**Background**
Builders of machine frames weld tacked steel frames by hand, walking round each one for a day or more. They want a gantry welding robot workstation that straddles the frame and welds it in one setting. We would make 40 a year in a plain fabricating shop. Its mills and cutting table take work up to 2.5 m long; bars may be longer.

**Goals**
- Weld frames up to 4 m long and 4 m wide, with seams 0.2 to 0.8 m above the floor.
- Find the seams itself: frames are set down to within about 20 mm.
- Move at 15 m/min along the frame and 10 m/min across it.
- Carry 12 kg at the robot's tool flange.
- Weld with 500 A at 60 % duty and 1.2 mm wire, two shifts a day.
- Come to rest within 0.5 s of a stop command.
- Let the operator see the top of the work from the controls.
- Guard people who service it at height against falls.
- Cost no more than 90,000 euros to build.

**Constraints**
- Floor space 8.5 m across the work by 7.5 m along it, travel included but not the robot's own reach. The hall crane passes 4.8 m above the floor.
- At least 600 mm to walk past a 4 m wide frame on both sides.
- Two lines laid along the concrete floor cannot be trusted to stay parallel to better than 4 mm.
- One supply of 380 V, three-phase, 63 A.
- The hall crane lifts 5 t during installation.
- Indoors, with spatter, fume and grinding dust.

The designer's answer:

**What the frame asks of the axes**

The torch must reach every point of a 4 x 4 m area. Across the work I give the carriage 4.7 m, so the robot can stand 0.35 m outside either edge. Along the work, 4 m of travel would need 6.45 m of track and make the machine 8.0 m long, against 7.5 m allowed. So the portal travels 2.55 m on 5 m tracks, and the arm supplies the missing 0.725 m at each end.

The arm hangs with its shoulder 2.27 m above the floor. Its two links reach 760 + 1,100 = 1,860 mm to the wrist centre, and the wire tip lies 633 mm below that when the wrist points down. At a seam 0.2 m high the wrist hangs 1.43 m under the shoulder. That leaves √(1.86² − 1.43²) = 1.19 m sideways, plus 0.15 m of shoulder offset. A lifting ram would add a ninth axis and its cost for height that the arm already covers, so there is none.

A 6 m gauge leaves 805 mm between a 4 m frame and the trucks, and 700 mm beside the operator's deck.

**A beam that must not twist**

The arm hangs 1.15 m in front of the beam's middle, so about 0.31 t of arm twists the beam with 3.5 kN m. An open section of 12 mm plates, 1,400 deep and 450 high, has a torsion constant of about 2.1 × 10⁶ mm⁴. It would turn some 30 mrad at mid-span, ignoring warping restraint, and drop the arm's foot 35 mm. The same plates closed into a box give 5.3 × 10⁹ mm⁴, and the twist vanishes. In bending, the loaded carriage (about 0.9 t) sags the 6 m span 8.8 kN × 6³ / (48 EI) = 0.1 mm.

The top is also the service walkway. The skins are butt-welded from three sheets of at most 2.2 m, because the cutting table ends at 2.5 m.

**Straight guides on a beam that fits no mill**

The carriage needs straight seats 6 m long. Contract milling of a 6.5 m weldment, with transport both ways, works against the cost aim. Instead each guide and the rack lie on a 5 mm bed of levelling resin, cast on a welded pad against an aligned master. Two size 35 profile rails on the front carry the carriage and one on top steadies it. The top blocks are set in 3 mm of resin after the front ones are tight, so the third rail strains nothing. The carriage is 1.94 m long and fits the mill, so its block seats and the arm's seat are milled after welding.

**Tracks that wander**

If both trucks were guided, a 4 mm error in gauge would fight rollers with 0.2 mm of play. So only the right truck guides the portal. The left one has 78 mm wheel treads on a 68 mm rail head and may lie 5 mm off either way.

A pinion fixed to that truck would then lose 5 of the 6 mm working depth of its module 3 teeth. Each travel drive therefore sits on a plate that slides across its truck and follows the rail on three rollers of its own. Hooks under the rail head stop the trucks from lifting.

**Force for the two long axes**

About 7.2 t travels. At 0.5 m/s², with 1 % rolling resistance, it needs 3.6 + 0.7 = 4.3 kN. Two 1.5 kW servos with 25:1 gearboxes and 60 mm pinions give 7.5 kN rated and 22.5 kN peak. Driven wheels would need no rack, but they slip on dust and lose position.

Stopping from 333 mm/s in 0.3 s takes 7.2 × 0.333 / 0.3 = 8.0 kN. The carriage needs 0.9 kN at 1 m/s²; its 1.2 kW drive gives 2.95 kN.

**The hanging arm**

With 12 kg held 0.27 m beyond the wrist centre and the arm stretched level, estimated masses give these static loads:

- J2: 50 kg at 0.33 m, 40 at 0.76, 15 at 1.46, 8 at 1.87 and 12 at 2.13 make 109 kg m, or 1.07 kN m. Rated 1.07, peak 2.7.
- J3: 36 kg m, or 350 N m, against 370.
- J4 and J5: 12 × 0.27 × 9.81 = 32 N m, against 76 and 40.
- J6: the welding head of about 4.6 kg, 0.04 m off the axis, needs 2 N m against 12.8.
- J1 is vertical and only accelerates: 1,070 N m on about 180 kg m² gives 6 rad/s².

J1 to J3 use cycloidal reducers with their own main bearings, J4 to J6 strain wave units. Every motor has a brake.

J2 has nothing to spare, so the castings from the elbow outward are A356. Pedestal, turret and lower arm are ductile iron. At 40 a year sand casting suits them: a pattern is cheap, and a die would not pay. It asks for 1.5° of draft and mostly 3 mm of stock on machined faces. The two wrist covers are sintered in PA12, without tooling.

**Plate, bar and tube for the rest**

Trucks, columns, beam and carriage are S235, sawn or laser-cut and MAG-welded. The carriage cover, the pinion guards and the skins of cabinet and console are DC01 sheet. Wheels and axles are turned from 42CrMo4. Motors, reducers, guides, racks, welding equipment and switchgear are bought.

**Current, wire and cables**

Cabinet and welding source ride on the carriage, which keeps the arm's cables short. Two chains feed them. The left one bends at 140 mm and carries mains, gas, welding return and travel power. The right one bends at 45 mm and carries only signal and 24 V cables up to 6 mm thick, at 7.5 diameters. The welding current returns through the right rail and a sliding shoe, and insulation under the torch, the wire drive and the spool keeps it out of the arm's bearings. The wire spool rides on the turret, so one free sweep of conduit leads to the feeder at the elbow.

**People on the machine**

The operator stands on a deck 760 mm high that travels with the portal and looks down on the work past the console. Four stop buttons and a light grid across the ladder's head stop the machine. Nothing yet stops it for people on the floor: a fence with interlocked gates has to, and its fit on the allowed floor is to be worked out. The operator rides inside it, so the deck's stair needs an interlocked gate as well. The walkway lies 4.8 − 3.3 = 1.5 m under the hall crane, so the way up needs a lock whose key is free only while the crane is off.

The carriage's neck passes under the front railing, so no post can stand between its ends. The rails are therefore 100 mm deep across the beam. That is not enough: ISO 14122 asks for 300 N per metre between posts, and 1.94 kN at the middle of 6.46 m bends the top one about 52 mm, where 30 is allowed. The long rails have to become at least 1.8 times as stiff.

The railings stand 1,100 mm high. The walkway's low rail lies at 550 mm and leaves no gap over 490 mm; at 400 mm it would leave 640. On the deck and the walkway's wing, balusters at most 165 mm apart do its work. Toe boards 100 mm high stand along every railed edge. Pad, guide and resin alone would hold the carriage's neck only 20 + 55 + 3 = 78 mm above the walkway. So a 40 mm spacer on each top block raises the saddle, and the neck clears the front board by 18 mm.

**Building and service**

Complete, the portal is too heavy for the 5 t crane, so it bolts together from trucks, columns and beam. Tracks come first, then trucks, columns, beam and braces. Next the resin is cast, and guides and carriage go on. The long railings follow, because the carriage comes down from above. The arm is built and tested on a bench, then hung on four M16 screws and two dowels. Hatches in the trucks give access to the travel drives, and hand holes in beam and columns to the cables.

**Check against the brief**

- Work area: met with the wrist pointing down; 2.55 m of travel plus 0.725 m at each end, with 1.34 m of reach available at the lowest seam. Slanted torch angles beside the operator's deck are to be tested.
- Seam finding: a long-range laser finder is fitted; to be tested.
- Speeds: met, 20 and 12 m/min against 15 and 10; 3,000 rpm through 25:1 on a 60 mm pinion allows 22.6.
- 12 kg: to be tested. Stretched level, it takes all of J2's rated torque just to hold it, hoses not counted. The welding head needs 0.92 kN m. J3 has only 20 N m left. So the controller holds the static load, hoses not counted, to 90 % of the rated torque at both joints. That leaves 107 and 37 N m for the hoses, and 12 kg can go out until the wrist centre is about 1.71 m from the shoulder, instead of 1.86 m.
- 500 A at 60 %: source and torch are rated for 500 A; the 60 % duty over two shifts is to be tested.
- Rest in 0.5 s: 0.3 s planned; to be tested.
- View of the work: missed at the console. Its top, 1,260 mm above the deck, hides about the near metre of a 4 m frame from eyes at 1.6 m; the operator has to look past its side. The console has to be turned a quarter, its back to the column, out of that line; standing room before it is to be worked out.
- Space: met without the fence, 7.59 m across, 6.57 m along and 4.39 m high against 8.5, 7.5 and 4.8.
- Walking room: met, 700 mm at the deck against 600.
- Floor lines: met, 5 mm of float either way against 4, if the left truck is set to the middle of its rail.
- Supply: to be tested; 41 kVA is 62 A of 63 at full voltage, and 5 % less voltage makes it 66 A. So the controller takes 2 kVA off the drives while the arc burns; the 39 kVA that remain draw 62 A even then.
- Crane: met; the beam, the heaviest lift, is about 3 t.
- Shop limits: met; the longest piece on the cutting table is 2.34 m, and longer strips, the beam's webs included, are sawn from flats.
- Dust and spatter: to be tested. Pleated covers shield the two front guides, but the top guide and the racks lie open and have to be given covers. Nothing yet keeps the arc's glare and fume from the operator on the deck: a tinted screen and an extraction are to be worked out.
- Fall guards: missed where ISO 14122 applies. The railings have its 1,100 mm, and toe boards, but the long ones bend too far under its load, and there are no gates at the ladder's head and the stair, and no cage or arrester on the 3.3 m ladder. The stair has no hand rails. The ladder's lowest rung lies 555 mm above the floor, twice the pitch of 277 mm, and its stiles end 965 mm above the walkway. Hand rails, one more rung below and stiles up to 1,100 mm have to be added. To be worked out are self-closing gates that also take the locks, and an arrester that leaves the way between the ladder's stiles free.
- Cost: not costed; parts and hours have to be priced against the 90,000 euros. Resin beds, short tracks, no ram and welded plate serve it.

**Open points, not yet in the model below**

- Release waits for the costing, the stiffer long rails, the covers over top guide and racks, the operator's screen and extraction, the fence, the crane lock, the gates at the ladder's head and the stair, the stair's hand rails, the ladder's arrester, added rung and longer stiles, and the turned console.

design.py (build123d, millimetres) builds the pieces and their assembly, and ends with product, the parts list, where each made piece names the folder of its shop programs. Its other words: bodies: what moves as one, the first standing still; joins: how the copies of a body hold; joints: a tree, each at 0 in the pose drawn; stops: copies that meet at the end of a range; couples: gears, screws, belts and cables; cables: drawn only; order: each copy with the way it comes from, and how far; show: about six seconds of the product at work; stands: false if it is held, hung or bolted down; mounted: what a wall, door or bench holds; slings: cloth or cord fast to two bodies; yearly: how many are made in a year; spec: the ratings, loads, sizes and flows of such a product; drives: what moves each axis; tools: tool points with their payload. Part 1 of 7:

FILE: design.py
"""Gantry welding workstation: a portal on two floor tracks, a cross carriage and an inverted six-axis arm with a torch."""

import functools
import math
from bisect import bisect
from collections import namedtuple
from contextlib import contextmanager
from itertools import accumulate

from build123d import *


def ring(circle, count, start=0, at=(0, 0)):
    """Points on a bolt circle."""
    return [(at[0] + circle / 2 * math.cos(a), at[1] + circle / 2 * math.sin(a)) for a in (math.radians(start + 360 * k / count) for k in range(count))]


def row(pitch, count):
    """Evenly spaced values about zero."""
    return [pitch * (k - (count - 1) / 2) for k in range(count)]


def grid(xs, ys):
    return [(x, y) for x in xs for y in ys]


def corners(dx, dy, at=(0, 0)):
    return grid((at[0] - dx / 2, at[0] + dx / 2), (at[1] - dy / 2, at[1] + dy / 2))


CLEAR = {3: 3.4, 4: 4.5, 5: 5.5, 6: 6.6, 8: 9, 10: 11, 12: 13.5, 16: 17.5, 20: 22}  # ISO 273 clearance holes

# ---- Tracks: about the middle of a track, +x outward
GAUGE, TRACK_Y, TRACK_L = 6000, 600, 5000
TRACK_W, TRACK_T, WEB_H, WEB_T = 220, 14, 200, 10
TRACK_H = WEB_H + 2 * TRACK_T
RIB_T, RIB_SNIPE, RIB_YS = 10, 15, (-2480, -1500, -500, 500, 1500, 2480)
ANCHORS = grid((-70, 70), row(1000, 5))  # M20 studs bonded 170 deep into the floor are drawn only from its face up
RAIL_H, RAIL_HEAD, RAIL_FOOT, RAIL_TOE = 134, 68, 114, 10  # P38 rail, 38 kg/m
RAIL_TOP = TRACK_H + RAIL_H
CLIP_X, CLIP_H, CLIP_YS = 80, 22, row(810, 7)
RACK_BAR, RACK_BAR_X, RACK_BAR_YS, RACK_BAR_HOLES = (700, 25, 60), 75, row(810, 4), row(500, 2)
Rack = namedtuple("Rack", "module size length inset screw holes teeth")
TRAVEL_RACK = Rack(3, 29, 3000, 12, 8, [y + h for y in RACK_BAR_YS for h in RACK_BAR_HOLES], 20)
TRAVEL_PITCH_X, TRAVEL_RACK_Z = 86, TRACK_H + RACK_BAR[2]
PINION_LIFT = 3  # a pinion runs this far above the bar that carries its rack
TRAVEL_STROKE = 2550
TRACK_STOP, STOP_X, BUFFER_Z = (130, 50, 90), -85, 58
BUFFER_D, BUFFER_L, BUFFER_STUD, BUFFER_STUD_L = 63, 63, 12, 16  # each takes 200 J of the portal at full speed
STRIKER, STRIKER_SCREWS = (50, 120, 135), [(0, y) for y in row(70, 2)]
STOP_Y = TRAVEL_STROKE / 2 + STRIKER[1] / 2 + BUFFER_L
BRAKING = 30  # a limit sensor answers this far before the buffer

# ---- End trucks and columns: about the middle of a truck, +x outward
PORTAL_Y = -50
TRUCK_L, TRUCK_W, TRUCK_T, TRUCK_FLAT = 2340, 390, 12, 1050
TRUCK_LOW, TRUCK_NOSE, TRUCK_TOP = 400, 672, 975
TRUCK_IN = TRUCK_W - 2 * TRUCK_T
HOOD_T, HOOD_R = 8, 16
LASHING_D, LASHING_HOLES = 30, [(y, 465) for y in row(2000, 2)]
BULKHEAD_Y, BULKHEAD_H, BULKHEAD_T = 590, 520, 10
FLOAT = 5  # the right truck guides the portal; the left one has no side rollers and may lie this far off its rail's middle
WHEEL_D, WHEEL_RIM, WHEEL_W, WHEEL_TREAD, WHEEL_Y, WHEEL_BORE = 250, 286, 100, RAIL_HEAD + 2 * FLOAT, 850, 70
WHEEL_Z = RAIL_TOP + WHEEL_D / 2
AXLE_D, AXLE_L, AXLE_COLLAR, PRESS = 60, 290, 78, 0.09
PILLOW_X, PILLOW_H, PILLOW_BOLTS, PILLOW_FOOT, PILLOW_RING = 105, 70, 184, 28, 60
SHELF_L, SHELF_T, SHELF_SLOT = 420, 20, (116, 280)
GUIDE_Y, GUIDE_L, HOOK_T, HOOK_W, HOOK_LOW = 1110, 90, 10, 108, 305
ROLLER_D, ROLLER_W, ROLLER_DROP, ROLLER_COLLAR, ECCENTRIC, ROLLER_PLAY, ROLLER_STUD_L = 52, 24, 70, 24, 1, 0.2, 42
ROLLER_X, WIPER_GAP, HOOK_SCREWS = (RAIL_HEAD + ROLLER_D) / 2 + ROLLER_PLAY, 0.4, [(x, SHELF_T / 2) for x in row(60, 2)]
GUIDE_ROLLERS, FLOAT_ROLLERS = [(-ROLLER_X, 0), (ROLLER_X, 0)], [(-ROLLER_X, -100), (-ROLLER_X, 100), (ROLLER_X, 130)]
MOTOR_PLATE_L, MOTOR_NOTCH, SENSORS = 480, (41, 120), [(STOP_X, way * (STRIKER[1] / 2 + BUFFER_L + BRAKING)) for way in (-1, 1)]
FLOAT_XS, FLOAT_L, FLOAT_NOTCH = (-110, TRUCK_IN / 2 - FLOAT), 460, (-52, 68)  # the plate that carries a travel drive and follows the rail
FLOAT_GUIDES, FLOAT_RAIL_L, FLOAT_RAIL_HOLES = [(100, y) for y in row(380, 2)], 160, row(80, 2)
NIP_XS, NIP_W, NIP_LOW, NIP_EAR, NIP_SCREW_YS = (93, 175), 150, 284, 25, row(180, 2)  # the guard round a travel pinion
SHOE, SHOE_Y = (50, 80, TRUCK_LOW - RAIL_TOP), -150
HATCH, HATCH_T, HATCH_Z, HATCH_WINDOW, HATCH_SCREWS = (500, 460), 3, 710, (440, 400), corners(470, 430)
SETTING = 4  # what a slot is longer than its screw needs
TRAVEL_PINION_X = TRAVEL_PITCH_X + TRAVEL_RACK.module * TRAVEL_RACK.teeth / 2
FLANGE_W, FLANGE_L, FLANGE_T = 490, 1140, 25
FLANGE_BOLTS = grid((-218, 218), row(180, 6))
COLUMN_W, COLUMN_D, COLUMN_T = 360, 1020, 12
BEAM_LOW = 2816
COLUMN_LOW, COLUMN_TOP = TRUCK_TOP + 2 * FLANGE_T, BEAM_LOW - 2 * FLANGE_T
COLUMN_H = COLUMN_TOP - COLUMN_LOW
DIAPHRAGM_T, COLUMN_DIAPHRAGMS = 8, (1600, 2260)
GUSSET_W, GUSSET_H, GUSSET_T, GUSSET_XS, GUSSET_YS = 55, 165, 10, row(110, 3), row(360, 2)
BRACE_W, BRACE_D, BRACE_WALL, BRACE_ANGLE, BRACE_Z, BRACE_YS = 100, 150, 6, 34, 2250, row(820, 2)
BRACE_PAD_T, BRACE_PAD_W, BRACE_FOOT_L, BRACE_HEAD_L = 12, 180, 320, 230
BRACE_FOOT_BOLTS, BRACE_HEAD_BOLTS = grid(row(144, 2), row(80, 4)), grid(row(144, 2), row(170, 2))
BRACE_L = (BEAM_LOW - BRACE_PAD_T - BRACE_Z) / math.cos(math.radians(BRACE_ANGLE))
BRACE_X = -COLUMN_W / 2 - BRACE_PAD_T
BRACE_TOP_X = BRACE_X - BRACE_L * math.sin(math.radians(BRACE_ANGLE))
SIGN_W, SIGN_H, SIGN_T, SIGN_Z = 225, 290, 2, 1860
SIGN_SCREWS = corners(SIGN_W - 24, SIGN_H - 24)
CLEANER_X, CLEANER_Z, CLEANER_OUT, CLEANER_LEAN, CLEANER_UP = -95, 1110, 120, 20, 420
CLEANER_BASE, CLEANER_BOLTS, CLEANER_POST, CLEANER_T = 130, corners(100, 100), 60, 10
CLEANER_SCREWS, CLEANER_PORT = [(0, -160), (0, 160)], (70, 1300)
PORT_D, SMALL_PORT_D, GROMMET_WALL, GROMMET_LIP, BUSH_L = 50, 25, 3, 2, 11
INLET, INLET_Z = (180, 240, 110), 1300
INLET_SWITCH, STOP_BOX, STOP_BOX_Y, STOP_BOX_Z = (0, 40), (68, 68, 53), -350, 1500
BLIND_PORT_D = 75  # in the right column's inner wall, across from the inlet

# ---- Beam and walkway
BEAM_L, BEAM_D, BEAM_T, BEAM_WEB = 6500, 1400, 12, 450
BEAM_TOP = BEAM_LOW + BEAM_WEB + 2 * BEAM_T
BEAM_MID_L = 2100  # the skins are butt-welded from three sheets
BEAM_END_L, BEAM_WEB_L = (BEAM_L - BEAM_MID_L) / 2, BEAM_L / 2 - BEAM_T
BEAM_DIAPHRAGMS = (350, 1050, 1950, 2830)  # on each side of the middle
GUIDE_RAIL_L, GUIDE_PAD, GUIDE_HOLES = 6000, (60, 20), row(80, 75)
# The welded beam fits no mill. So each seat is a bed of levelling resin on a welded pad, cast with its datum shoulder against a master that a laser has lined up to 0.02
BED_T, BED_SHOULDER, CHOCK_T = 5, 4, 3
GUIDE_RAIL_W, GUIDE_RAIL_H, GUIDE_SINK, GUIDE_H, BLOCK_SCREWS = 34, 29, 12, 55, corners(50, 50)  # size 35 profile rail
GUIDE_ZS, TOP_GUIDE_Y = (2920, 3190), -150
MOTOR_PLATE_Z = TRUCK_LOW + SHELF_T + GUIDE_H
CROSS_RACK = Rack(2, 24, 4840, 9, 6, row(400, 13), 30)
CROSS_RACK_X, CROSS_PITCH_Y, CROSS_RACK_PAD = 550, -390, (30, 20)
CROSS_STROKE, CROSS_STOP_Y, CROSS_STOP, CROSS_BUFFER_Z, LIMIT_CAM = 4700, -260, (80, 50, 60), 38, (90, 100, 12)
BELLOWS_END, BELLOWS_LOW, BELLOWS_H, BELLOWS_OUT, BELLOWS_PLEATS, BELLOWS_FOLD = 3120, 2845, 500, 130, 64, 42
BELLOWS_SCREWS, BELLOWS_PLATE_T, BELLOWS_FRAME = [(-BEAM_D / 2 - 114, z) for z in (2950, 3200)], 10, 8
Lane = namedtuple("Lane", "y w h pitch fixed box box_at hole conduit")  # a cable chain's lane and size, its fixed end, its terminal box with the hole under it, and its conduit in the beam
POWER_LANE = Lane(370, 140, 50, 77, 0, (160, 200, 100), (220, 380), 100, 200)
SIGNAL_LANE = Lane(-600, 100, 26, 46, 120, (90, 160, 50), (-80, -600), 50, -300)
LANES = (POWER_LANE, SIGNAL_LANE)
CHAIN_SCREWS, CHAIN_GUIDE, CHAIN_PLAY, RISER_D = row(70, 2), (2650, 6, 60), 3, 100
BEAM_WINDOW, CONDUIT_D, CONDUIT_XS, CONDUIT_SEAT = (460, 250), 80, (300, 2880), 30  # the conduits lie in notches under the windows
CONDUIT_Z = (BEAM_LOW + BEAM_TOP - BEAM_WINDOW[1] + CONDUIT_D) / 2
HAND_HOLE, HAND_COVER, HAND_SCREWS, HAND_HOLE_X, HAND_HOLE_Y, HAND_HOLE_Z = (300, 220), (350, 270), corners(325, 245), 3036, 60, 1300
WING_L, WING_T, WING_EDGE, WING_RIB_T, WING_BAND = 730, 5, 90, 12, 85
RAILING, RAILING_WALL, TUBE_WALL, BALUSTER, RAILING_H, RAILING_LOW, RAILING_BAYS = 35, 3, 2, 30, 1100, 550, 10
WING_RAIL_LOW, WING_BAYS, LADDER_GAP = 115, (4, 7), 560
POST_L = RAILING_H - RAILING
# A long side of the walkway stands on its two end posts only, so its rails and posts are deep across the beam
PANEL_RAIL, PANEL_POST, PANEL_DEPTH, PANEL_WALL = 30, 40, 100, 4
POST_FOOT, POST_FOOT_BOLTS = (110, 140, 20), [(80, 20), (80, 120), (20, 120)]  # from the post's outer corner
TOE_H, TOE_T, WALKWAY_TOE_L = 100, 4, BEAM_L / 2 - POST_FOOT[0] - 2  # two boards on each long side, between the posts' feet
WALKWAY_D = BEAM_D - 10
GATE_L = (WALKWAY_D - LADDER_GAP) / 2 - PANEL_DEPTH
# Feet of the posts: outer corner, and the way along x and y in which the plate lies from it
POST_FEET = [(sense * BEAM_L / 2, way * WALKWAY_D / 2, -sense, -way) for way in (-1, 1) for sense in (-1, 1)] + [(-BEAM_L / 2, way * LADDER_GAP / 2, 1, way) for way in (-1, 1)]
LIGHT_GRID, LIGHT_GRID_Z, LIGHT_GRID_PORTS = (30, 800, 30), 540, [(-3100, y) for y in row(LADDER_GAP + PANEL_DEPTH, 2)]  # across the ladder's opening
LADDER_X, LADDER_W, LADDER_TUBE, LADDER_R, LADDER_LOW, LADDER_TOP, LADDER_KNEE = -3410, 470, 30, 90, 285, 4240, 490
RUNG, RUNG_ZS, TIE_ZS, STAY_ZS = 25, [555 + 277 * k for k in range(11)], (2070, 3325), (1040 + 130, 3190)
STAY_W, STAY_T, STAY_FOOT = 40, 6, 70

# ---- Operator deck and console
DECK_X, DECK_Y, DECK_W, DECK_D, DECK_TOP, DECK_T = 2700, -2380, 1200, 1130, 760, 6
JOIST, JOIST_WALL = (50, 90), 3
DECK_LOW = DECK_TOP - DECK_T - JOIST[1]
BEARER, BEARER_WALL, BEARER_L, BEARER_NOSE, BEARER_CAP_T = (80, 140), 5, 1520, 40, 5
DECK_RAIL_H, DECK_RAIL_LOW, DECK_GATE, DECK_BAYS = 1100, 140, 700, (6, 6, 4)
STAIR_W, STAIR_T, STAIR_RUN, STAIR_BAND, STAIR_LOW, STAIR_RISE, TREAD = 490, 8, 240, 100, 105, 215, (80, 25)
SKIN_T, SKIN_R, HEAD_T = 2, 2, 4
CONSOLE_X, CONSOLE_Y, CONSOLE_W, CONSOLE_BASE_T = 2860, -1675, 690, 6
CONSOLE_D, CONSOLE_DESK, CONSOLE_LIP, CONSOLE_H, CONSOLE_NECK, CONSOLE_CROWN = 440, 695, 110, 1165, 140, 75
CONSOLE_FRONT = [(CONSOLE_D, CONSOLE_BASE_T), (CONSOLE_D, 28), (325, 70), (283, 545), (320, CONSOLE_DESK - CONSOLE_LIP), (CONSOLE_D, CONSOLE_DESK - CONSOLE_LIP)]
CONSOLE_BOLTS, CONSOLE_ARCH = corners(360, CONSOLE_W + 40, (CONSOLE_D / 2, 0)), (520, 95)
BACK_COVER, BACK_COVER_Z, BACK_COVER_SCREWS, BACK_HOLE_D, DESK_EDGE = (620, 390), 905, [(0, 180), (-290, -180), (290, -180)], 300, (5, 25)
CLINCH_D, CLINCH_FLANGE = 6.4, (8.8, 3)  # self-clinching nut M5
PANEL, PANEL_T, PANEL_WINDOW, PANEL_SCREWS = (640, 440), 3, (560, 410), corners(600, 400)
SCREEN, SCREEN_Y, SCREEN_BODY = (480, 270), 38, (530, 320, 45)
SCREEN_SCREWS = corners(505, 295)
BUTTON_HOLE, DEVICE_L, START_BUTTONS, STOP_BUTTON = 22.5, 38, [(40, -165), (120, -165)], (220, -165)  # IEC 60947-5-1 22 mm devices

# ---- Carriage: x from the arm's first axis
CARRIAGE_X, CARRIAGE_W, CHEEK_T, BACK_T, BLOCK_XS, TOP_BLOCK_XS = -190, 440, 12, 25, (-150, 150), (-370, 590)
BACK_Y = -BEAM_D / 2 - GUIDE_PAD[1] - GUIDE_H
ARM_Y, ARM_Z, SOLE_T, SOLE_FRONT, SOLE_HOLE = -1150, 2770, 30, -1380, 170
SKIM, LANE_W = 1, 90  # the seats of the guide blocks and of the arm are milled after welding
BACK_CLAMPS, SOLE_CLAMPS = [(0, z) for z in GUIDE_ZS], [(x, ARM_Y) for x in row(280, 2)]  # they hold the carriage on the mill
SADDLE_SPACER = (80, 70, 40)  # over each top block, so that the carriage's neck passes over the front toe board
SADDLE_Z, SADDLE_T = BEAM_TOP + GUIDE_PAD[1] + GUIDE_H + CHOCK_T + SADDLE_SPACER[2], 12
SADDLE_TOP = SADDLE_Z + SADDLE_T
SADDLE_XS, SADDLE_YS, KERB = (-470, 1470), (-530, 285), (50, 10)
SADDLE_RIB, SADDLE_RIB_YS = (60, 60, 4, SADDLE_XS[1] - SADDLE_XS[0]), (-490, -70, 240)  # box sections under the saddle
COVER_KNEE, COVER_BROW, COVER_LIP, COVER_SCREW_XS, COVER_SCREW_Y = 2845, -900, -860, row(340, 2), -876
SADDLE_PORT = (140, -828)
CROSS_PINION = (550, CROSS_PITCH_Y - CROSS_RACK.module * CROSS_RACK.teeth / 2)
CROSS_STRIKER, CROSS_SENSORS = (60, 95, 20), [(x, -325) for x in (460, 640)]
HOOP_D, HOOP_R, HOOP_H, HOOP_XS, HOOP_YS = 25, 60, 350, (-445, 900), (-490, 190)
CHAIN_XS, CHAIN_LIFTS, CHAIN_POST_T = (0, 190), (150, 40), 6  # the moving ends of the left and the right chain
CABINET_AT, CABINET_W, CABINET_D, CABINET_H, CABINET_FLOOR_T, CABINET_FRAME = (55, -135), 580, 400, 520, 4, 24
CABINET_BOLTS, CABINET_PORTS, PORT_Z, CABINET_STOP = corners(500, 140, (0, 130)), (60, 130, 200, 270), 60, (150, 440)
CONNECTOR_OUT, CONNECTOR_IN = 45, 30  # a bulkhead connector with its plug, from the panel's face
LEAD_PORT_D, LEAD_PORT = 10, (110, 495)  # a thin lead enters the cabinet's left side at the top
CABINET_PLATE, CABINET_PLATE_T = (560, 500), 6  # the mounting plate; the front's frame is as thick
CABINET_DEPTH = CABINET_D - SKIN_T - CABINET_PLATE_T
CABINET_MID = (CABINET_FLOOR_T + CABINET_H - SKIN_T) / 2
LIFTING_EYES = corners(CABINET_W - 70, CABINET_D - 70, (0, CABINET_D / 2))
FAN, FAN_DEPTH, FAN_BORE, FAN_SCREWS, FAN_Y, FAN_ZS = 180, 30, 156, corners(160, 160), 135, (380, 240)  # air goes out on the left and in on the right
VENTS = [(y, z) for y, z in grid(row(14, 11), row(14, 11)) if math.hypot(y, z) < FAN_BORE / 2 - 4]
FLOOR_STUD, DOOR_STUD, SADDLE_STUD, STUD_L = (150, 70), (130, -90), (440, -230), 16
FRONT_SCREWS = grid(row(CABINET_W - CABINET_FRAME, 2), (40, CABINET_H - 40))
MAIN_SWITCH, LAMPS = (-225, 372), [(-225, 287), (-225, 227)]
DOOR_SIZE, DOOR_AT, DOOR_LAP, DOOR_GAP, SEAL_T, DOOR_HANDLE = (430, 330), (55, 285), 15, 3, 4.5, (5, 75)
HINGE_D, HINGE_L, HINGE_PIN, HINGE_RIDGE, HINGE_ZS, DOOR_SWING = 12, 60, (7, 22), 7, row(200, 2), 100
LATCH_L, CAM_T, CAM_L = 12, 3, DOOR_SIZE[1] / 2 - DOOR_HANDLE[1] - 3
DRIVE, DRIVE_XS, DRIVE_Z = (52, 170, 170), row(57, 9), 395
# The row of switchgear: each unit's width; the breakers are nine poles of 18
GEAR_H, GEAR_D, GEAR_Z, GEAR_GAP = 110, 120, 212, 4
GEAR = [("Breakers", 162), ("Contactor", 70), ("Contactor", 70), ("Power supply", 70), ("Motion controller", 70), ("Safety relay", 45)]
GEAR_ENDS = list(accumulate(width + GEAR_GAP for _, width in GEAR))
GEAR_XS = [end - (width + GEAR_GAP + GEAR_ENDS[-1]) / 2 for end, (_, width) in zip(GEAR_ENDS, GEAR)]
EAR = 9
BOARD, BOARD_T, BOARD_PLACE, BOARD_HOLES, BOARD_LIFT = (120, 80), 1.6, (130, 80), corners(110, 70), 10
BOARD_TERMINALS = [(-38, 28), (-10, 28), (45, 28), (19, 28), (17.5, -28)]  # 24 V in, the safety relay's two channels, its read-back, brakes
TERMINAL_PITCH, TERMINAL_H = 7.5, 10
SOURCE_AT, SOURCE = (1295, -155), (280, 640, 520)
COOLER_AT, COOLER = (615, 85), (170, 300, 280)
BATTERY_AT, BATTERY = (-90, -1270), (36, 70, 30)
OILER_AT, OILER = (-930, 2985), (90, 150, 60)

# ---- Drive units, to catalogue sizes
Servo = namedtuple("Servo", "frame length pilot rise circle screw flange shaft out")
SERVO_3000 = Servo(130, 220, 110, 5, 145, 8, 12, 22, 55)
SERVO_1500 = Servo(130, 190, 110, 5, 145, 8, 12, 22, 55)
SERVO_1200 = Servo(110, 180, 95, 4, 130, 8, 12, 19, 40)
SERVO_400 = Servo(60, 150, 50, 3, 70, 5, 7, 14, 30)
SERVO_200 = Servo(60, 115, 50, 3, 70, 5, 7, 14, 30)
SERVO_100, LEAD_Y = Servo(40, 95, 30, 2.5, 46, 4, 5, 8, 25), 4.5
Gearbox = namedtuple("Gearbox", "servo ratio height nose nose_l shaft drop slot")
TRAVEL_GEARBOX = Gearbox(SERVO_1500, 25, 150, 90, 82, 32, TRUCK_LOW + SHELF_T - TRAVEL_RACK_Z - PINION_LIFT, (SETTING, 0))
CROSS_GEARBOX = Gearbox(SERVO_1200, 25, 125, 70, 60, 25, SADDLE_TOP - BEAM_TOP - CROSS_RACK_PAD[1] - PINION_LIFT, (0, SETTING))
GEARBOX_FOOT = 14
# Reducers lie along z, their output face on z = 0: near and far are the faces of the flange.
Reducer = namedtuple("Reducer", "ratio out out_circle out_count out_screw flange near far circle count screw body length bore dowel")
BIG_DOWEL, DOWEL, SMALL_DOWEL = (10, 24), (6, 14), (3, 8)  # one clocks each link on its reducer
J1_REDUCER = Reducer(140, 190, 150, 8, 12, 290, 30, 50, 262, 12, 10, 230, 72, 50, BIG_DOWEL)
J2_REDUCER = Reducer(140, 170, 130, 8, 12, 244, 18, 38, 220, 12, 10, 190, 70, 0, BIG_DOWEL)
J3_REDUCER = Reducer(121, 125, 96, 8, 10, 190, 15, 31, 170, 12, 8, 145, 62, 0, DOWEL)
J4_REDUCER = Reducer(50, 97, 72, 8, 5, 147, 14, 25, 132, 8, 5, 115, 57.5, 36, DOWEL)
J5_REDUCER = Reducer(100, 62, 46, 8, 4, 95, 11, 19, 84, 8, 4, 74, 44.5, 21, SMALL_DOWEL)
J6_REDUCER = Reducer(50, 54, 40, 8, 3, 84, 13, 20, 74, 8, 3, 64, 56, 0, SMALL_DOWEL)
J4_INPUT, J5_INPUT, INPUT_OUT = (54, 45, 4), (34, 27.5, 3), 7  # input end, its bolt circle and screws

# ---- Arm, upright in its own frame: z away from the foot, x forward, y along the shoulder axis
SHOULDER_X, SHOULDER_Z, LOWER_ARM_L, ELBOW_Z, FOREARM_L, FLANGE_X = 150, 505, 760, 200, 1082, 100
POSE = dict(J1=31, J2=-43, J3=28, J4=-3, J5=-85, J6=-30)
# The bare arm's limits. With the torch on, the controller keeps J5 within 115 and J6 within 200 each way, and the wrist off the carriage
LIMITS = dict(J1=(-170, 170), J2=(-80, 155), J3=(-145, 80), J4=(-190, 190), J5=(-135, 135), J6=(-360, 360))
STOCK, DRAFT, LEAD = 3, 1.5, 0.8
FIT, LARGEST_BORED = 0.04, 100  # play of a pilot in its seat; wider seats are milled, and gauged to H7 with the cutter's offset
RING_PRESS, THIN_RING_FIT = 0.025, 0.01  # grip of bearing rings and keyed pinions; the thin wrist bearing has less on its journal, and as much play in its seat
LUG_D, LUG_T, LUG_HOLE = 40, 14, 9  # lugs that clamp a casting on the mill; the lower arm's also carry the hose rings
HOSE_Y, HOSE_RING = -205, (44, 54, 24)
FOOT_W, FOOT_H, FOOT_R, FOOT_PAD, FOOT_SEAT, FOOT_BOLTS = 384, 31, 34, 60, 28, corners(320, 320)
FOOT_PINS = [(168, -108), (-168, 108)]
FOOT_DOWEL, FOOT_DOWELS, SLIP = (10, 40), [(168, 108), (-168, -108)], 0.02  # a dowel is pressed in one piece and slips in the other
PEDESTAL_DECK, PEDESTAL_SEAT, PEDESTAL_H = 115, 138, 185
PEDESTAL_WALL = [(138, STOCK), (179, STOCK), (178, FOOT_H), (171, PEDESTAL_H), (154, PEDESTAL_H), (151, PEDESTAL_DECK + 14), (116, PEDESTAL_DECK + 14), (104, PEDESTAL_SEAT + 5), (0, PEDESTAL_SEAT + 5), (0, PEDESTAL_DECK), (134, PEDESTAL_DECK)]
TURRET_Z = PEDESTAL_SEAT + J1_REDUCER.far
J1_MOTOR_X, J1_MOTOR_Z, TURRET_RIDGE = -92, 236, 242
TURRET_DISC = [(0, TURRET_Z - 1.5), (172, TURRET_Z - 1.5), (183, TURRET_Z + 10), (183, TURRET_Z + 30), (164, TURRET_RIDGE + 4), (0, TURRET_RIDGE + 4)]
TURRET_PINS = [(-140, -85), (-140, 85)]
SOCKET_PLATE, SOCKET_PLATE_T, SOCKET_POST_L, SOCKET_POSTS, BASE_SOCKETS = (220, 140), 3, 100, [(x, 0) for x in row(190, 2)], [(0, y) for y in row(76, 2)]  # power and signal, in the foot
SOCKET_PLATE_Z = PEDESTAL_DECK + STOCK - SOCKET_POST_L - SOCKET_PLATE_T
PLUG_D, PLUG_L = 14, 10  # DIN 906 M14 x 1.5, to fill and drain the closed grease room of each of J1 to J4
J1_PLUGS, J2_PLUGS, J3_PLUGS, J4_PLUGS = [(-50, -88)], [(x, 0) for x in row(210, 2)], [(0, y) for y in row(144, 2)], [(0, y) for y in row(88, 2)]
# Hard stops lie a little beyond the limits of J1 to J3. J1's block is screwed on, and a wider one narrows the range
STOP_PIN, STOP_PIN_L, STOP_STUD, STOP_STUD_L, STOP_BOSS = 30, 25, 16, 15, 20
J1_STOP_R, J1_STOP, J1_STOP_SEAT, J1_STOP_SCREWS = 192, (30, 60, 37), (170, 152), [(0, y) for y in row(32, 2)]
J1_STOP_EAR = [(-28, -170), (-24, -205), (-14, -214), (14, -214), (24, -205), (28, -170)]
J2_STOPS, J3_STOP_Z, J3_STOP_LUGS, J3_LUG_D = [ring(320, 1, angle, (SHOULDER_X, SHOULDER_Z))[0] for angle in (216, 249)], 632, [(127, 11), (-44, 120)], 32
# Mastering: a gauge pin passes through both links of J1, J2 and J3 at zero; J4 to J6 are then set with a level on their milled faces
J1_MASTER, J2_MASTER_R, J3_MASTER_R, MASTER_PINS = (-115, -115), 132, 103, (8, 8, 6)
# The wire spool rides on the turret, so that the feeder draws the wire through one short, open bend
SPOOL_D, SPOOL_W, SPOOL_WIRE_D, SPOOL_BORE, SPOOL_AXIS, SPOOL_Y, SPOOL_T = 300, 103, 280, 50.5, (-240, 410), 150, 10  # EN ISO 544 S300
SPOOL_FOOT, SPOOL_FOOT_AT, SPOOL_SCREWS, SPOOL_RING, SPOOL_ARM_Y = (76, 170), (-77, 160), [(-98, 108), (-56, 140)], (-56, 215), 80
SPOOL_ARM = [(-115, J1_MOTOR_Z + SPOOL_T), (-40, J1_MOTOR_Z + SPOOL_T), (-195, 420), (-215, 650), (-275, 650), (-285, 400)]
WIRE_LEAN, WIRE_FREE, SPOOL_POST = 45, 150, (40, 85, 8)
# Rows: along the link, across from and to, along the joint axis from and to, fullness, parting
TRUNK = [(222, -25, 166, -148, 148, 2, 0), (270, -22, 176, -141, 139, 2.1, 0), (330, 0, 200, -121, 113, 2.4, 0), (390, 30, 232, -106, 72, 2.6, 0), (450, 50, 250, -100, 18, 2.8, 0)]
TRUNK_ROOM = [(228, -15, 155, -132, 132, 2, 0), (270, -12, 163, -128, 126, 2.1, 0), (325, 12, 184, -106, 101, 2.4, 0), (365, 45, 198, -68, 72, 2.4, 0), (420, 80, 210, -42, 3, 2.4, 0)]
TRUNK_WINDOW, WINDOW_D = (80, 295), 54
Drum = namedtuple("Drum", "r rim out back wall ledge")  # radius, then y of rim, reducer's output and motor seat; wall and ledge thickness
J2_DRUM = Drum(145, -112, -120, 20, 14, 27)
J3_DRUM = Drum(110, -77, -85, 70, 12, 22)
ARM_PARTING = -138
SHANK = [(z, -w, w, y0, y1, 3.5, ARM_PARTING) for z, w, y0, y1 in [(40, 112, -188, -121), (140, 92, -188, -121), (260, 72, -186, -118), (480, 62, -170, -100), (640, 66, -156, -88), (740, 74, -149, -85)]]
SHANK_ROOM = [(z, -w, w, y0, y1, 3.5, ARM_PARTING) for z, w, y0, y1 in [(138, 79, -176, -130), (260, 60, -174, -128), (480, 50, -159, -112), (620, 53, -148, -102), (668, 55, -145, -99)]]
Hub = namedtuple("Hub", "z r outer dish floor seat")  # place, radius, y of its outer face, dish radius, y of dish floor and screw seats
ARM_HUBS = (Hub(0, 135, -195, 112, -150, -146), Hub(LOWER_ARM_L, 90, -154, 70, -112, -108))
ARM_WINDOWS, ARM_WINDOW_D = (235, 570), 50
ARM_LUGS = [(-80, 320), (-73, 540)]
BARREL_R, LOBE_R, BARREL_WALL, BARREL_BACK, BARREL_FRONT, BARREL_LEDGE = 75, 54, 12, -70, 60, 35
J4_MODULE, J4_WHEEL_TEETH, J4_PINION_TEETH, J4_FACE, J4_BACKLASH = 1, 94, 46, 12, 0.08  # the pinion passes through its motor's pilot bore
J4_MOTOR_DROP = J4_MODULE * (J4_WHEEL_TEETH + J4_PINION_TEETH) / 2
J4_GEAR_X, J4_PLATE_T, J4_PLATE_LOBE = BARREL_BACK + 6, 10, 44
J4_PLATE_SCREWS = [(r * math.cos(math.radians(a)), s * r * math.sin(math.radians(a))) for r, a in ((69, 45), (69, 90), (70, 123)) for s in (1, -1)]
J4_PLATE_DOWELS, J4_SEAL = [(27, y) for y in row(127, 2)], (55, 8)
ELBOW_LUGS = ring(2 * J3_DRUM.r + 24, 4, 45)[2:]
J4_OUT = BARREL_FRONT + J4_REDUCER.far
J4_IN = J4_OUT - J4_REDUCER.length - INPUT_OUT
J4_WHEEL_L, J4_WHEEL_HUB, J4_WHEEL_WEB, SPIGOT = J4_IN - J4_GEAR_X, 64, 8, 4
GUARD_D, GUARD_WALL, GUARD_L = 32, 2, 165
HUB_T, HUB_BORE, HUB_SPIGOT = 16, 46, 90
TUBE_START, FORK_L, TUBE_FLANGE_T, TUBE_NECK_L = J4_OUT + HUB_T, 442, 12, 14
TUBE_L = FOREARM_L - FORK_L - TUBE_START
ROOT_D, ROOT_CIRCLE, NOSE_D, NOSE_CIRCLE, FORK_SPIGOT, TUBE_SCREWS = 152, 134, 128, 112, 80, 8
ROOT_DOWEL, NOSE_DOWEL = (ring(circle, 1, 180 / TUBE_SCREWS) for circle in (ROOT_CIRCLE, NOSE_CIRCLE))
TUBE_SKIN = [(59, 24), (57.5, 110), (51, 290), (47.5, TUBE_L - 24)]
TUBE_ROOM = [(42, 0), (42, 14), (51, 40), (50.5, 110), (44, 290), (40.5, TUBE_L - 40), (37, TUBE_L - 14), (37, TUBE_L)]
FORK = [(-FORK_L - SPIGOT - STOCK, -65, 65, -65, 65, 2, 0), (-415, -65, 66, -64, 64, 2.1, 0), (-330, -75, 77, -57, 57, 4.5, 0), (-200, -75, 77, -57, 57, 6, 0), (-30, -75, 77, -58, 58, 6, 0), (59, -75, 77, -58, 58, 6, 0)]
FORK_FLAT = [(-400, 70), (-320, 55), (70, 55), (70, 70)]  # the flat that runs along each edge
FORK_ROOM = [(-422, -44, 44, -44, 44, 2.1, 0), (-385, -57, 59, -52, 52, 2.6, 0), (-330, -62, 63, -49, 49, 4.5, 0), (-240, -62, 63, -48, 48, 6, 0), (-136, -62, 63, -48, 48, 6, 0)]
FORK_NOSE, FORK_GAP, FORK_THROAT, FORK_BORE, BELT_SIDE, PIN_SIDE = 58, 96, -125, 60, 72, -70
BELT_PITCH, PULLEY_TEETH, BELT_TEETH, BELT_W, BELT_Y = 3, 48, 192, 9, 96  # HTD 3M
J5_MOTOR_X = -BELT_PITCH * (BELT_TEETH - PULLEY_TEETH) / 2
J5_WINDOW, CABLE_WINDOW, J5_PLATE, J5_PLATE_T, J5_PLATE_SCREWS = (92, 66), (70, 50), (132, 78), 6, corners(112, 60)  # the screws lie outside the belt's runs
J5_OUT, J5_BEARING = 44, (55, 72, 9)  # 6811 ball bearing
SIDE_COVER, SIDE_COVER_R, SIDE_COVER_WALL, SIDE_COVER_SCREWS, BELT_COVER_H, CABLE_COVER_H = (-306, 52, 100), 40, 3, [(-292, -16), (-292, 16), (-62, -37), (-62, 37)], 38, 24
J6_OUT, WRIST_BOSS, WRIST_BORE, WRIST_WEB, WRIST_ROOM_END = 88, 38, 58, 12, -72
WRIST_NOSE = J6_OUT - J6_REDUCER.far
WRIST_SKIN, WRIST_HEEL = [(0, -83), (38, -81), (44, 30), (44, WRIST_NOSE + STOCK), (0, WRIST_NOSE + STOCK)], 20
TRUNNION_COLLAR, TRUNNION_BORE, TRUNNION_GRIP, BEARING_SINK = 62, 36, 12, 11
TOOL_D, TOOL_CIRCLE, TOOL_RECESS, TOOL_PIN = 63, 50, (31.5, 6), 6  # ISO 9409-1-50-4-M6
COVER_LAND, WRIST_PLUG, WRIST_PLUG_X = 2, (36, 24, 14), -108  # the flat under a cover is this much wider all round; the connector of the J6 motor
BRACKET_T, BRACKET_W, BRACKET_OUT, BRACKET_L, MOUNT_CIRCLE, MOUNT_D, MOUNT_L, INSULATOR_T = 6, 110, 66, 228, 92, 106, 108, 20
TORCH_OUT, TORCH_LEAN, TORCH_CLAMP_L, TORCH_STEM = 85, 12, 30, 45  # the torch stands beside its mount, so that the wire runs straight into it
FINDER, FINDER_X, FINDER_SCREWS = (145, 125, 60), 175, corners(84, 80)
TORCH_NECK, TORCH_BEND, TORCH_TIP = 298, -36, 110
FEEDER, FEEDER_X, FEEDER_SHELF, FEEDER_SCREWS, FEEDER_T = (160, 130, 115), -215, 148, corners(110, 80), 6
WIRE_Y = -30  # the wire goes straight through the feeder and its bracket

# ---- Faces that are machined on the castings. Each side is a plane that looks toward the cutter; levels are heights above it.
Seat = namedtuple("Seat", "d floor top cored lead at", defaults=(0, None, ((0, 0),)))  # lead: the level of a fitting bore's mouth
Pad = namedtuple("Pad", "w h floor top at", defaults=((0, 0),))
Spigot = namedtuple("Spigot", "d outer floor top")
Neck = namedtuple("Neck", "d outer floor top")
Holes = namedtuple("Holes", "d top depth at")
Pins = namedtuple("Pins", "d top depth at")  # reamed
PAD_R = 10


def side(origin, out, along=None):
    return Plane(origin, x_dir=along or ((0, 0, 1) if out[0] else (1, 0, 0)), z_dir=out)


def flange_ring(unit):
    return ring(unit.circle, unit.count, 180 / unit.count)


def mirrored(points):
    """The same places, seen from the other side."""
    return [(x, -y) for x, y in points]


def output_ring(unit, at=(0, 0)):
    return ring(unit.out_circle, unit.out_count, 180 / unit.out_count, at)


def output_dowel(unit):
    return [(-unit.out_circle / 2, 0)]


def slip(dowel, top, at, depth=0):
    """The hole that slips onto a dowel."""
    return Pins(dowel[0] + SLIP, top, depth or dowel[1] / 2 + 1, at)


def tight(dowel, top, at):
    return Pins(dowel[0], top, dowel[1] / 2, at)


def servo_ring(servo, at=(0, 0)):
    return ring(servo.circle, 4, 45, at)


def drum_sides(x, z, drum, unit, servo, on_reducer_side, on_motor_side):
    """A joint drum: the reducer's seat on one side and the motor's on the other. The motor's pilot is finished in one set-up with the reducer's seat."""
    seat, ledge, wall = drum.out + unit.far, drum.ledge + 2, drum.wall + STOCK + 1
    inner = seat - drum.back + drum.wall
    return {
        "reducer": (side((x, seat, z), (0, -1, 0)), [Seat(unit.flange + 4, 0, seat - drum.rim + 2, unit.body - 8), Seat(unit.body, -ledge, 0, unit.body - 8, 0), Seat(servo.pilot, inner - drum.wall - 1, inner + 1, servo.pilot - 1, inner),
                                                     Holes(unit.screw, 0, ledge, flange_ring(unit)), *on_reducer_side]),
        "motor": (side((x, drum.back, z), (0, 1, 0)), [*on_motor_side, Seat(servo.pilot - 0.6, -wall, 0, servo.pilot - 8, 0), Holes(servo.screw, 0, wall, servo_ring(servo))]),
    }


LANE_LOW, LANE_TOP = ARM_Z, GUIDE_ZS[1] + 50
BACK_SIDES = {"blocks": (side((0, (LANE_LOW + LANE_TOP) / 2, SKIM), (0, 0, -1), (0, 1, 0)), [Pad(LANE_TOP - LANE_LOW, LANE_W, 0, 2 * SKIM, (0, x)) for x in BLOCK_XS])}
SOLE_SIDES = {"arm": (side((0, ARM_Y, SKIM), (0, 0, -1), (0, -1, 0)), [Seat(FOOT_PAD + 10, 0, 2 * SKIM, at=FOOT_BOLTS), Pins(FOOT_DOWEL[0], SKIM, SKIM + FOOT_DOWEL[1] / 2, FOOT_DOWELS)])}
PEDESTAL_SIDES = {
    "foot": (side((0, 0, 0), (0, 0, -1)), [Seat(FOOT_PAD + 4, 0, STOCK + 3, at=FOOT_BOLTS), Seat(22, -PEDESTAL_DECK - STOCK, 1 - PEDESTAL_DECK, at=output_ring(J1_REDUCER)), Holes(CLEAR[16], 0, FOOT_H + 1, FOOT_BOLTS),
                                            Holes(CLEAR[12], -PEDESTAL_DECK - STOCK, 27, output_ring(J1_REDUCER)), slip(FOOT_DOWEL, 0, mirrored(FOOT_DOWELS)),
                                            Seat(22, -PEDESTAL_DECK - STOCK, 1 - PEDESTAL_DECK, at=SOCKET_POSTS), Holes(6, -PEDESTAL_DECK - STOCK, 10, SOCKET_POSTS)]),
    "reducer": (side((0, 0, 0), (0, 0, 1)), [Seat(J1_REDUCER.out, PEDESTAL_SEAT, PEDESTAL_SEAT + 6, 0, PEDESTAL_SEAT + 5), Seat(56, PEDESTAL_DECK - 1, PEDESTAL_SEAT), Seat(30, FOOT_SEAT, FOOT_H + 1, at=FOOT_BOLTS),
                                             slip(J1_REDUCER.dowel, PEDESTAL_SEAT, output_dowel(J1_REDUCER)), Pins(MASTER_PINS[0], PEDESTAL_H, 15, [J1_MASTER]),
                                             Pad(100, 40, J1_STOP_SEAT[1] - J1_STOP[1] / 2, PEDESTAL_H + 1, (0, J1_STOP_SEAT[0] + 20))]),
}
J1_STOP_FACE = side((0, *J1_STOP_SEAT), (0, 1, 0)).location
J2_RIM, J3_RIM = (drum.out + unit.far - drum.rim for drum, unit in ((J2_DRUM, J2_REDUCER), (J3_DRUM, J3_REDUCER)))
J2_STOP_SEATS = [(x - SHOULDER_X, z - SHOULDER_Z) for x, z in J2_STOPS]
J1_PLUG_SEATS, SPOOL_THREADS = ([(x - J1_MOTOR_X, y) for x, y in points] for points in (J1_PLUGS, SPOOL_SCREWS))
TURRET_SIDES = {
    "underside": (side((0, 0, TURRET_Z), (0, 0, -1)), [Seat(356, 0, 7, J1_REDUCER.body - 8), Seat(J1_REDUCER.body, -23, 0, 42, 0), Seat(J1_REDUCER.bore, -43, -23, 42), Holes(10, 0, 20, flange_ring(J1_REDUCER)),
                                                       Seat(76, 0, 7, at=[(0, J1_STOP_R)]), Holes(STOP_STUD, 0, STOP_STUD_L + 3, [(0, J1_STOP_R)]), Pins(MASTER_PINS[0], 0, TURRET_RIDGE - TURRET_Z, mirrored([J1_MASTER]))]),
    "first motor": (side((J1_MOTOR_X, 0, J1_MOTOR_Z), (0, 0, 1)), [Pad(134, 134, 0, 10), Pad(SPOOL_FOOT[0] + 8, 110, 0, 10, (SPOOL_FOOT_AT[0] - J1_MOTOR_X, 123)), Seat(SERVO_3000.pilot, -6, 0, 0, 0), Seat(40, -27, -6), Seat(24, 0, 10, at=J1_PLUG_SEATS),
                                                                   Holes(8, 0, 16, servo_ring(SERVO_3000)), Holes(10, 0, 16, SPOOL_THREADS), Holes(PLUG_D, 0, 26, J1_PLUG_SEATS)]),
    **drum_sides(SHOULDER_X, SHOULDER_Z, J2_DRUM, J2_REDUCER, SERVO_3000,
                 [Seat(2 * STOP_BOSS + 4, J2_RIM, J2_RIM + 3 * STOCK, at=J2_STOP_SEATS), Holes(STOP_STUD, J2_RIM, STOP_STUD_L + 3, J2_STOP_SEATS), Pins(MASTER_PINS[1], J2_RIM, 15, [(0, J2_MASTER_R)])],
                 [Pad(136, 136, 0, 20), Seat(24, 0, STOCK + 2, at=J2_PLUGS), Holes(PLUG_D, 0, J2_DRUM.wall + 1, J2_PLUGS)]),
}
ARM_MID = LOWER_ARM_L / 2
ARM_JOINTS = list(zip(ARM_HUBS, (J2_DRUM, J3_DRUM), (J2_REDUCER, J3_REDUCER)))
J2_MASTER, J3_MASTER, J3_STOP_SEAT = ([(z - ARM_MID, 0)] for z in (J2_MASTER_R, LOWER_ARM_L - J3_MASTER_R, J3_STOP_Z))
LOWER_ARM_SIDES = {
    "inside": (side((0, 0, ARM_MID), (0, 1, 0), (0, 0, 1)), [
        *(cut for hub, drum, unit in ARM_JOINTS for cut in (Seat(unit.out, drum.out, drum.out + 10, 0, drum.out + 4, [(hub.z - ARM_MID, 0)]), Holes(CLEAR[unit.out_screw], drum.out, drum.out - hub.floor + 1, output_ring(unit, (hub.z - ARM_MID, 0))),
                                                            slip(unit.dowel, drum.out, [(hub.z - ARM_MID, -unit.out_circle / 2)]))),
        Seat(2 * STOP_BOSS + 4, J3_DRUM.out, J3_DRUM.out + 6, at=J3_STOP_SEAT), Holes(STOP_STUD, J3_DRUM.out, STOP_STUD_L + 3, J3_STOP_SEAT), Pins(MASTER_PINS[1], J2_DRUM.out + 4, 45, J2_MASTER), Pins(MASTER_PINS[2], J3_DRUM.out, 20, J3_MASTER)]),
    "outside": (side((0, 0, ARM_MID), (0, -1, 0), (0, 0, 1)), [*(Seat(unit.out_screw + 10, -hub.seat, 1 - hub.floor, at=output_ring(unit, (hub.z - ARM_MID, 0))) for hub, drum, unit in ARM_JOINTS),
                                                               Holes(CLEAR[MASTER_PINS[1]], -ARM_HUBS[0].outer, 36, J2_MASTER), Holes(CLEAR[MASTER_PINS[2]], 3 - ARM_HUBS[1].outer, 18, J3_MASTER)]),
}
ELBOW_SIDES = {
    **drum_sides(0, 0, J3_DRUM, J3_REDUCER, SERVO_1200, [Pins(MASTER_PINS[2], J3_RIM, 12, [(0, -J3_MASTER_R)])], [Seat(170, 0, 13, SERVO_1200.pilot - 8), Holes(PLUG_D, 0, J3_DRUM.wall + 1, J3_PLUGS)]),
    "front": (side((BARREL_FRONT, 0, ELBOW_Z), (1, 0, 0)), [Pad(202, 180, 0, 14, (-15, 0)), Seat(J4_REDUCER.body, -BARREL_LEDGE - 2, 0, J4_REDUCER.body - 8, 0), Holes(5, 0, 12, flange_ring(J4_REDUCER))]),
    "back": (side((BARREL_BACK, 0, ELBOW_Z), (-1, 0, 0)), [Pad(208, 180, 0, 10, (-18, 0)), Holes(5, 0, 14, J4_PLATE_SCREWS), tight(DOWEL, 0, J4_PLATE_DOWELS)]),
}
FOREARM_SIDES = {
    name: (side((0, 0, z), (0, 0, out)), [Seat(d + 8, 0, 7, pilot - 8), Seat(pilot, -SPIGOT - 2, 0, pilot - 8, 0), Neck(circle - 14, d + 2, -TUBE_FLANGE_T - TUBE_NECK_L, -TUBE_FLANGE_T), Holes(CLEAR[6], 0, TUBE_FLANGE_T + 1, ring(circle, TUBE_SCREWS)), slip(DOWEL, 0, dowel)])
    for name, z, out, d, circle, pilot, dowel in (("root", 0, -1, ROOT_D, ROOT_CIRCLE, HUB_SPIGOT, mirrored(ROOT_DOWEL)), ("nose", TUBE_L, 1, NOSE_D, NOSE_CIRCLE, FORK_SPIGOT, NOSE_DOWEL))
}
J5_SINK = BELT_SIDE - J5_OUT - J5_REDUCER.near
COVER_THREADS = [Holes(4, 0, 16, SIDE_COVER_SCREWS[:2]), Holes(4, 0, 14, SIDE_COVER_SCREWS[2:])]
FORK_SIDES = {
    "root": (side((-FORK_L, 0, 0), (-1, 0, 0)), [Seat(140, SPIGOT, SPIGOT + 7, FORK_BORE - 4), Spigot(FORK_SPIGOT - FIT, 140, 0, SPIGOT), Holes(6, 0, 16, ring(NOSE_CIRCLE, TUBE_SCREWS)), tight(DOWEL, 0, mirrored(NOSE_DOWEL))]),
    "belt": (side((0, BELT_SIDE, 0), (0, 1, 0)), [Pad(480, 130, 0, 7, (-165, 0)), Seat(J5_REDUCER.flange + 2, -J5_SINK, 0), Seat(J5_REDUCER.body, -J5_SINK - 9, -J5_SINK, 0, -J5_SINK), Holes(J5_REDUCER.screw, -J5_SINK, 9, flange_ring(J5_REDUCER)),
                                                   *COVER_THREADS, Holes(5, 0, 12, [(J5_MOTOR_X + x, y) for x, y in J5_PLATE_SCREWS])]),
    "bearing": (side((0, PIN_SIDE, 0), (0, -1, 0)), [Pad(480, 130, 0, 7, (-165, 0)), Seat(J5_BEARING[1] + THIN_RING_FIT, -BEARING_SINK, 0, 0, 0), Seat(J5_BEARING[1] - 6, -24, -BEARING_SINK), *COVER_THREADS,
                                                     Holes(4, 0, 8, [(WRIST_PLUG_X, y) for y in row(WRIST_PLUG[1] + 2 * EAR, 2)])]),
}
WRIST_SIDES = {
    "nose": (side((WRIST_NOSE, 0, 0), (1, 0, 0)), [Seat(98, 0, 7, 54), Seat(J6_REDUCER.body, -38, 0, 56, 0), Holes(3, 0, 8, flange_ring(J6_REDUCER))]),
    "drive": (side((0, J5_OUT, 0), (0, 1, 0)), [Seat(J5_REDUCER.out, 0, 8, 0, 2), Holes(CLEAR[4], 0, WRIST_WEB + 12, output_ring(J5_REDUCER)), tight(J5_REDUCER.dowel, 0, output_dowel(J5_REDUCER))]),
    "trunnion": (side((0, -J5_OUT, 0), (0, -1, 0)), [Seat(68, 0, 3, 48), Seat(WRIST_BORE, -TRUNNION_GRIP - 3, 0, 48, 0), Seat(WRIST_BORE - 2, WRIST_WEB - 2 * J5_OUT, -TRUNNION_GRIP - 3)]),
}
J4_PLATE_SIDES = {"motor": (side((0, 0, J4_PLATE_T), (0, 0, 1)), [Seat(SERVO_400.pilot, -J4_PLATE_T - 0.3, 0, SERVO_400.pilot - 2, 0, [(-J4_MOTOR_DROP, 0)]), Seat(GUARD_D + 0.1, -J4_PLATE_T - 0.3, 0, GUARD_D - 2, 0),
                                                                  slip(DOWEL, 0, J4_PLATE_DOWELS, J4_PLATE_T + 0.3)])}

HUB_SIDES = {"front": (side((0, 0, HUB_T), (0, 0, 1)), [Holes(CLEAR[5], SPIGOT, HUB_T + SPIGOT + 1, output_ring(J4_REDUCER)), Holes(9.5, SPIGOT, SPIGOT + HUB_T / 2, output_ring(J4_REDUCER)), Holes(6, 0, HUB_T + 4, ring(ROOT_CIRCLE, TUBE_SCREWS)),
                                                        slip(J4_REDUCER.dowel, SPIGOT, output_dowel(J4_REDUCER), HUB_T + SPIGOT + 1), tight(DOWEL, 0, ROOT_DOWEL)])}
TOOL_T = FLANGE_X - J6_OUT
TOOL_SIDES = {"face": (side((0, 0, TOOL_T), (0, 0, 1)), [Holes(CLEAR[3], 0, TOOL_T + 1, output_ring(J6_REDUCER)), Holes(6.5, 0, 5, output_ring(J6_REDUCER)), Holes(6, 0, TOOL_T + 3, ring(TOOL_CIRCLE, 4, 45)),
                                                         slip(J6_REDUCER.dowel, 0, output_dowel(J6_REDUCER), TOOL_T + 1)])}

# ---- Turned pieces: half sections (radius, z), outside from the first end to the second, then the bore back
C = 0.8
WHEEL_TURN = ([(WHEEL_RIM / 2 - 3, -WHEEL_W / 2), (WHEEL_RIM / 2, 3 - WHEEL_W / 2), (WHEEL_RIM / 2, WHEEL_W / 2 - 3), (WHEEL_RIM / 2 - 3, WHEEL_W / 2)],
              [(WHEEL_BORE / 2 + C, WHEEL_W / 2), (WHEEL_BORE / 2, WHEEL_W / 2 - C), (WHEEL_BORE / 2, C - WHEEL_W / 2), (WHEEL_BORE / 2 + C, -WHEEL_W / 2)])
AXLE_SHOULDER, JOURNAL_R = PILLOW_X - PILLOW_RING / 2, (AXLE_D + RING_PRESS) / 2
AXLE_TURN = ([(AXLE_D / 2 - C, -AXLE_L / 2), (JOURNAL_R, C - AXLE_L / 2), (JOURNAL_R, -AXLE_SHOULDER), (AXLE_COLLAR / 2, -AXLE_SHOULDER), (AXLE_COLLAR / 2, -WHEEL_W / 2), ((WHEEL_BORE + PRESS) / 2, -WHEEL_W / 2),
              ((WHEEL_BORE + PRESS) / 2, WHEEL_W / 2 - 2), (WHEEL_BORE / 2 - 1, WHEEL_W / 2 + 2), (WHEEL_BORE / 2 - 1, AXLE_SHOULDER), (JOURNAL_R, AXLE_SHOULDER), (JOURNAL_R, AXLE_L / 2 - C), (AXLE_D / 2 - C, AXLE_L / 2)], [])
HUB_TURN = ([(ROOT_D / 2 - C, -3), (ROOT_D / 2, C - 3), (ROOT_D / 2, HUB_T), ((HUB_SPIGOT - FIT) / 2, HUB_T), ((HUB_SPIGOT - FIT) / 2, HUB_T + SPIGOT - C), (HUB_SPIGOT / 2 - C, HUB_T + SPIGOT)],
            [(HUB_BORE / 2 + C, HUB_T + SPIGOT), (HUB_BORE / 2, HUB_T + SPIGOT - C), (HUB_BORE / 2, 0), (J4_REDUCER.out / 2, 0), (J4_REDUCER.out / 2, C - 3), (J4_REDUCER.out / 2 + C, -3)])
J4_WHEEL_R, J4_PINION_R = (J4_MODULE * (teeth / 2 + 1) for teeth in (J4_WHEEL_TEETH, J4_PINION_TEETH))
J4_WHEEL_TURN = ([(J4_WHEEL_R, 0), (J4_WHEEL_R, J4_FACE), (J4_WHEEL_HUB / 2, J4_FACE), (J4_WHEEL_HUB / 2, J4_WHEEL_L + SPIGOT - C), (J4_WHEEL_HUB / 2 - C, J4_WHEEL_L + SPIGOT)],
                 [(J4_INPUT[0] / 2 + C, J4_WHEEL_L + SPIGOT), (J4_INPUT[0] / 2, J4_WHEEL_L + SPIGOT - C), (J4_INPUT[0] / 2, J4_WHEEL_L), (J4_REDUCER.bore / 2, J4_WHEEL_L), (J4_REDUCER.bore / 2, J4_WHEEL_L - J4_WHEEL_WEB),
                  (J4_SEAL[0] / 2, J4_WHEEL_L - J4_WHEEL_WEB), (J4_SEAL[0] / 2, C), (J4_SEAL[0] / 2 + C, 0)])
J4_PINION_TURN = ([(J4_PINION_R, 0), (J4_PINION_R, J4_FACE + 2)], [(SERVO_400.shaft / 2 + 0.5, J4_FACE + 2), (SERVO_400.shaft / 2, J4_FACE + 1.5), (SERVO_400.shaft / 2, 0.5), (SERVO_400.shaft / 2 + 0.5, 0)])
TRUNNION_STEP = -PIN_SIDE - BEARING_SINK - J5_OUT
TRUNNION_TURN = ([(WRIST_BORE / 2 - C, -TRUNNION_GRIP), ((WRIST_BORE + PRESS) / 2, C - TRUNNION_GRIP), ((WRIST_BORE + PRESS) / 2, 0), (TRUNNION_COLLAR / 2, 0), (TRUNNION_COLLAR / 2, TRUNNION_STEP - 2), (TRUNNION_COLLAR / 2 - 2, TRUNNION_STEP),
                  ((J5_BEARING[0] + THIN_RING_FIT) / 2, TRUNNION_STEP), ((J5_BEARING[0] + THIN_RING_FIT) / 2, TRUNNION_STEP + BEARING_SINK - C), (J5_BEARING[0] / 2 - C, TRUNNION_STEP + BEARING_SINK)],
                 [(TRUNNION_BORE / 2 + 2, TRUNNION_STEP + BEARING_SINK), (TRUNNION_BORE / 2, TRUNNION_STEP + BEARING_SINK - 2), (TRUNNION_BORE / 2, 2 - TRUNNION_GRIP), (TRUNNION_BORE / 2 + 2, -TRUNNION_GRIP)])
TOOL_TURN = ([(TOOL_D / 2 - C, -2), (TOOL_D / 2, C - 2), (TOOL_D / 2, TOOL_T - C), (TOOL_D / 2 - C, TOOL_T)],
             [(TOOL_RECESS[0] / 2 + 0.4, TOOL_T), (TOOL_RECESS[0] / 2, TOOL_T - 0.4), (TOOL_RECESS[0] / 2, TOOL_T - TOOL_RECESS[1]), (10, TOOL_T - TOOL_RECESS[1]), (10, 0), (J6_REDUCER.out / 2, 0), (J6_REDUCER.out / 2, -1.5), (J6_REDUCER.out / 2 + 0.5, -2)])

# ---- Folded pieces: middle line, thickness, inside radius, width
Fold = namedtuple("Fold", "line t r width")
HOOD = Fold([(TRUCK_L / 2 - HOOD_T / 2, TRUCK_LOW), (TRUCK_L / 2 - HOOD_T / 2, TRUCK_NOSE - 3), (TRUCK_FLAT / 2, TRUCK_TOP - 4)], HOOD_T, HOOD_R, TRUCK_IN)
NIP_SIDE = [(NIP_W / 2 + NIP_EAR, TRUCK_LOW - SKIN_T / 2), (NIP_W / 2, TRUCK_LOW - SKIN_T / 2), (NIP_W / 2, NIP_LOW + SKIN_T / 2)]
NIP_GUARD = Fold(NIP_SIDE + [(-y, z) for y, z in NIP_SIDE[::-1]], SKIN_T, SKIN_R, NIP_XS[1] - NIP_XS[0])
LOW_STAY, HIGH_STAY = (Fold([(LADDER_X + wall - LADDER_TUBE / 2, STAY_T / 2), (-STAY_T / 2, STAY_T / 2), (-STAY_T / 2, STAY_FOOT)], STAY_T, 8, STAY_W) for wall in ((GAUGE + COLUMN_W) / 2, BEAM_L / 2))
COVER = Fold([(SOLE_FRONT - SKIN_T / 2, ARM_Z + 4), (SOLE_FRONT - SKIN_T / 2, COVER_KNEE), (COVER_BROW, SADDLE_TOP + SKIN_T / 2), (COVER_LIP, SADDLE_TOP + SKIN_T / 2)], SKIN_T, SKIN_R, CARRIAGE_W)
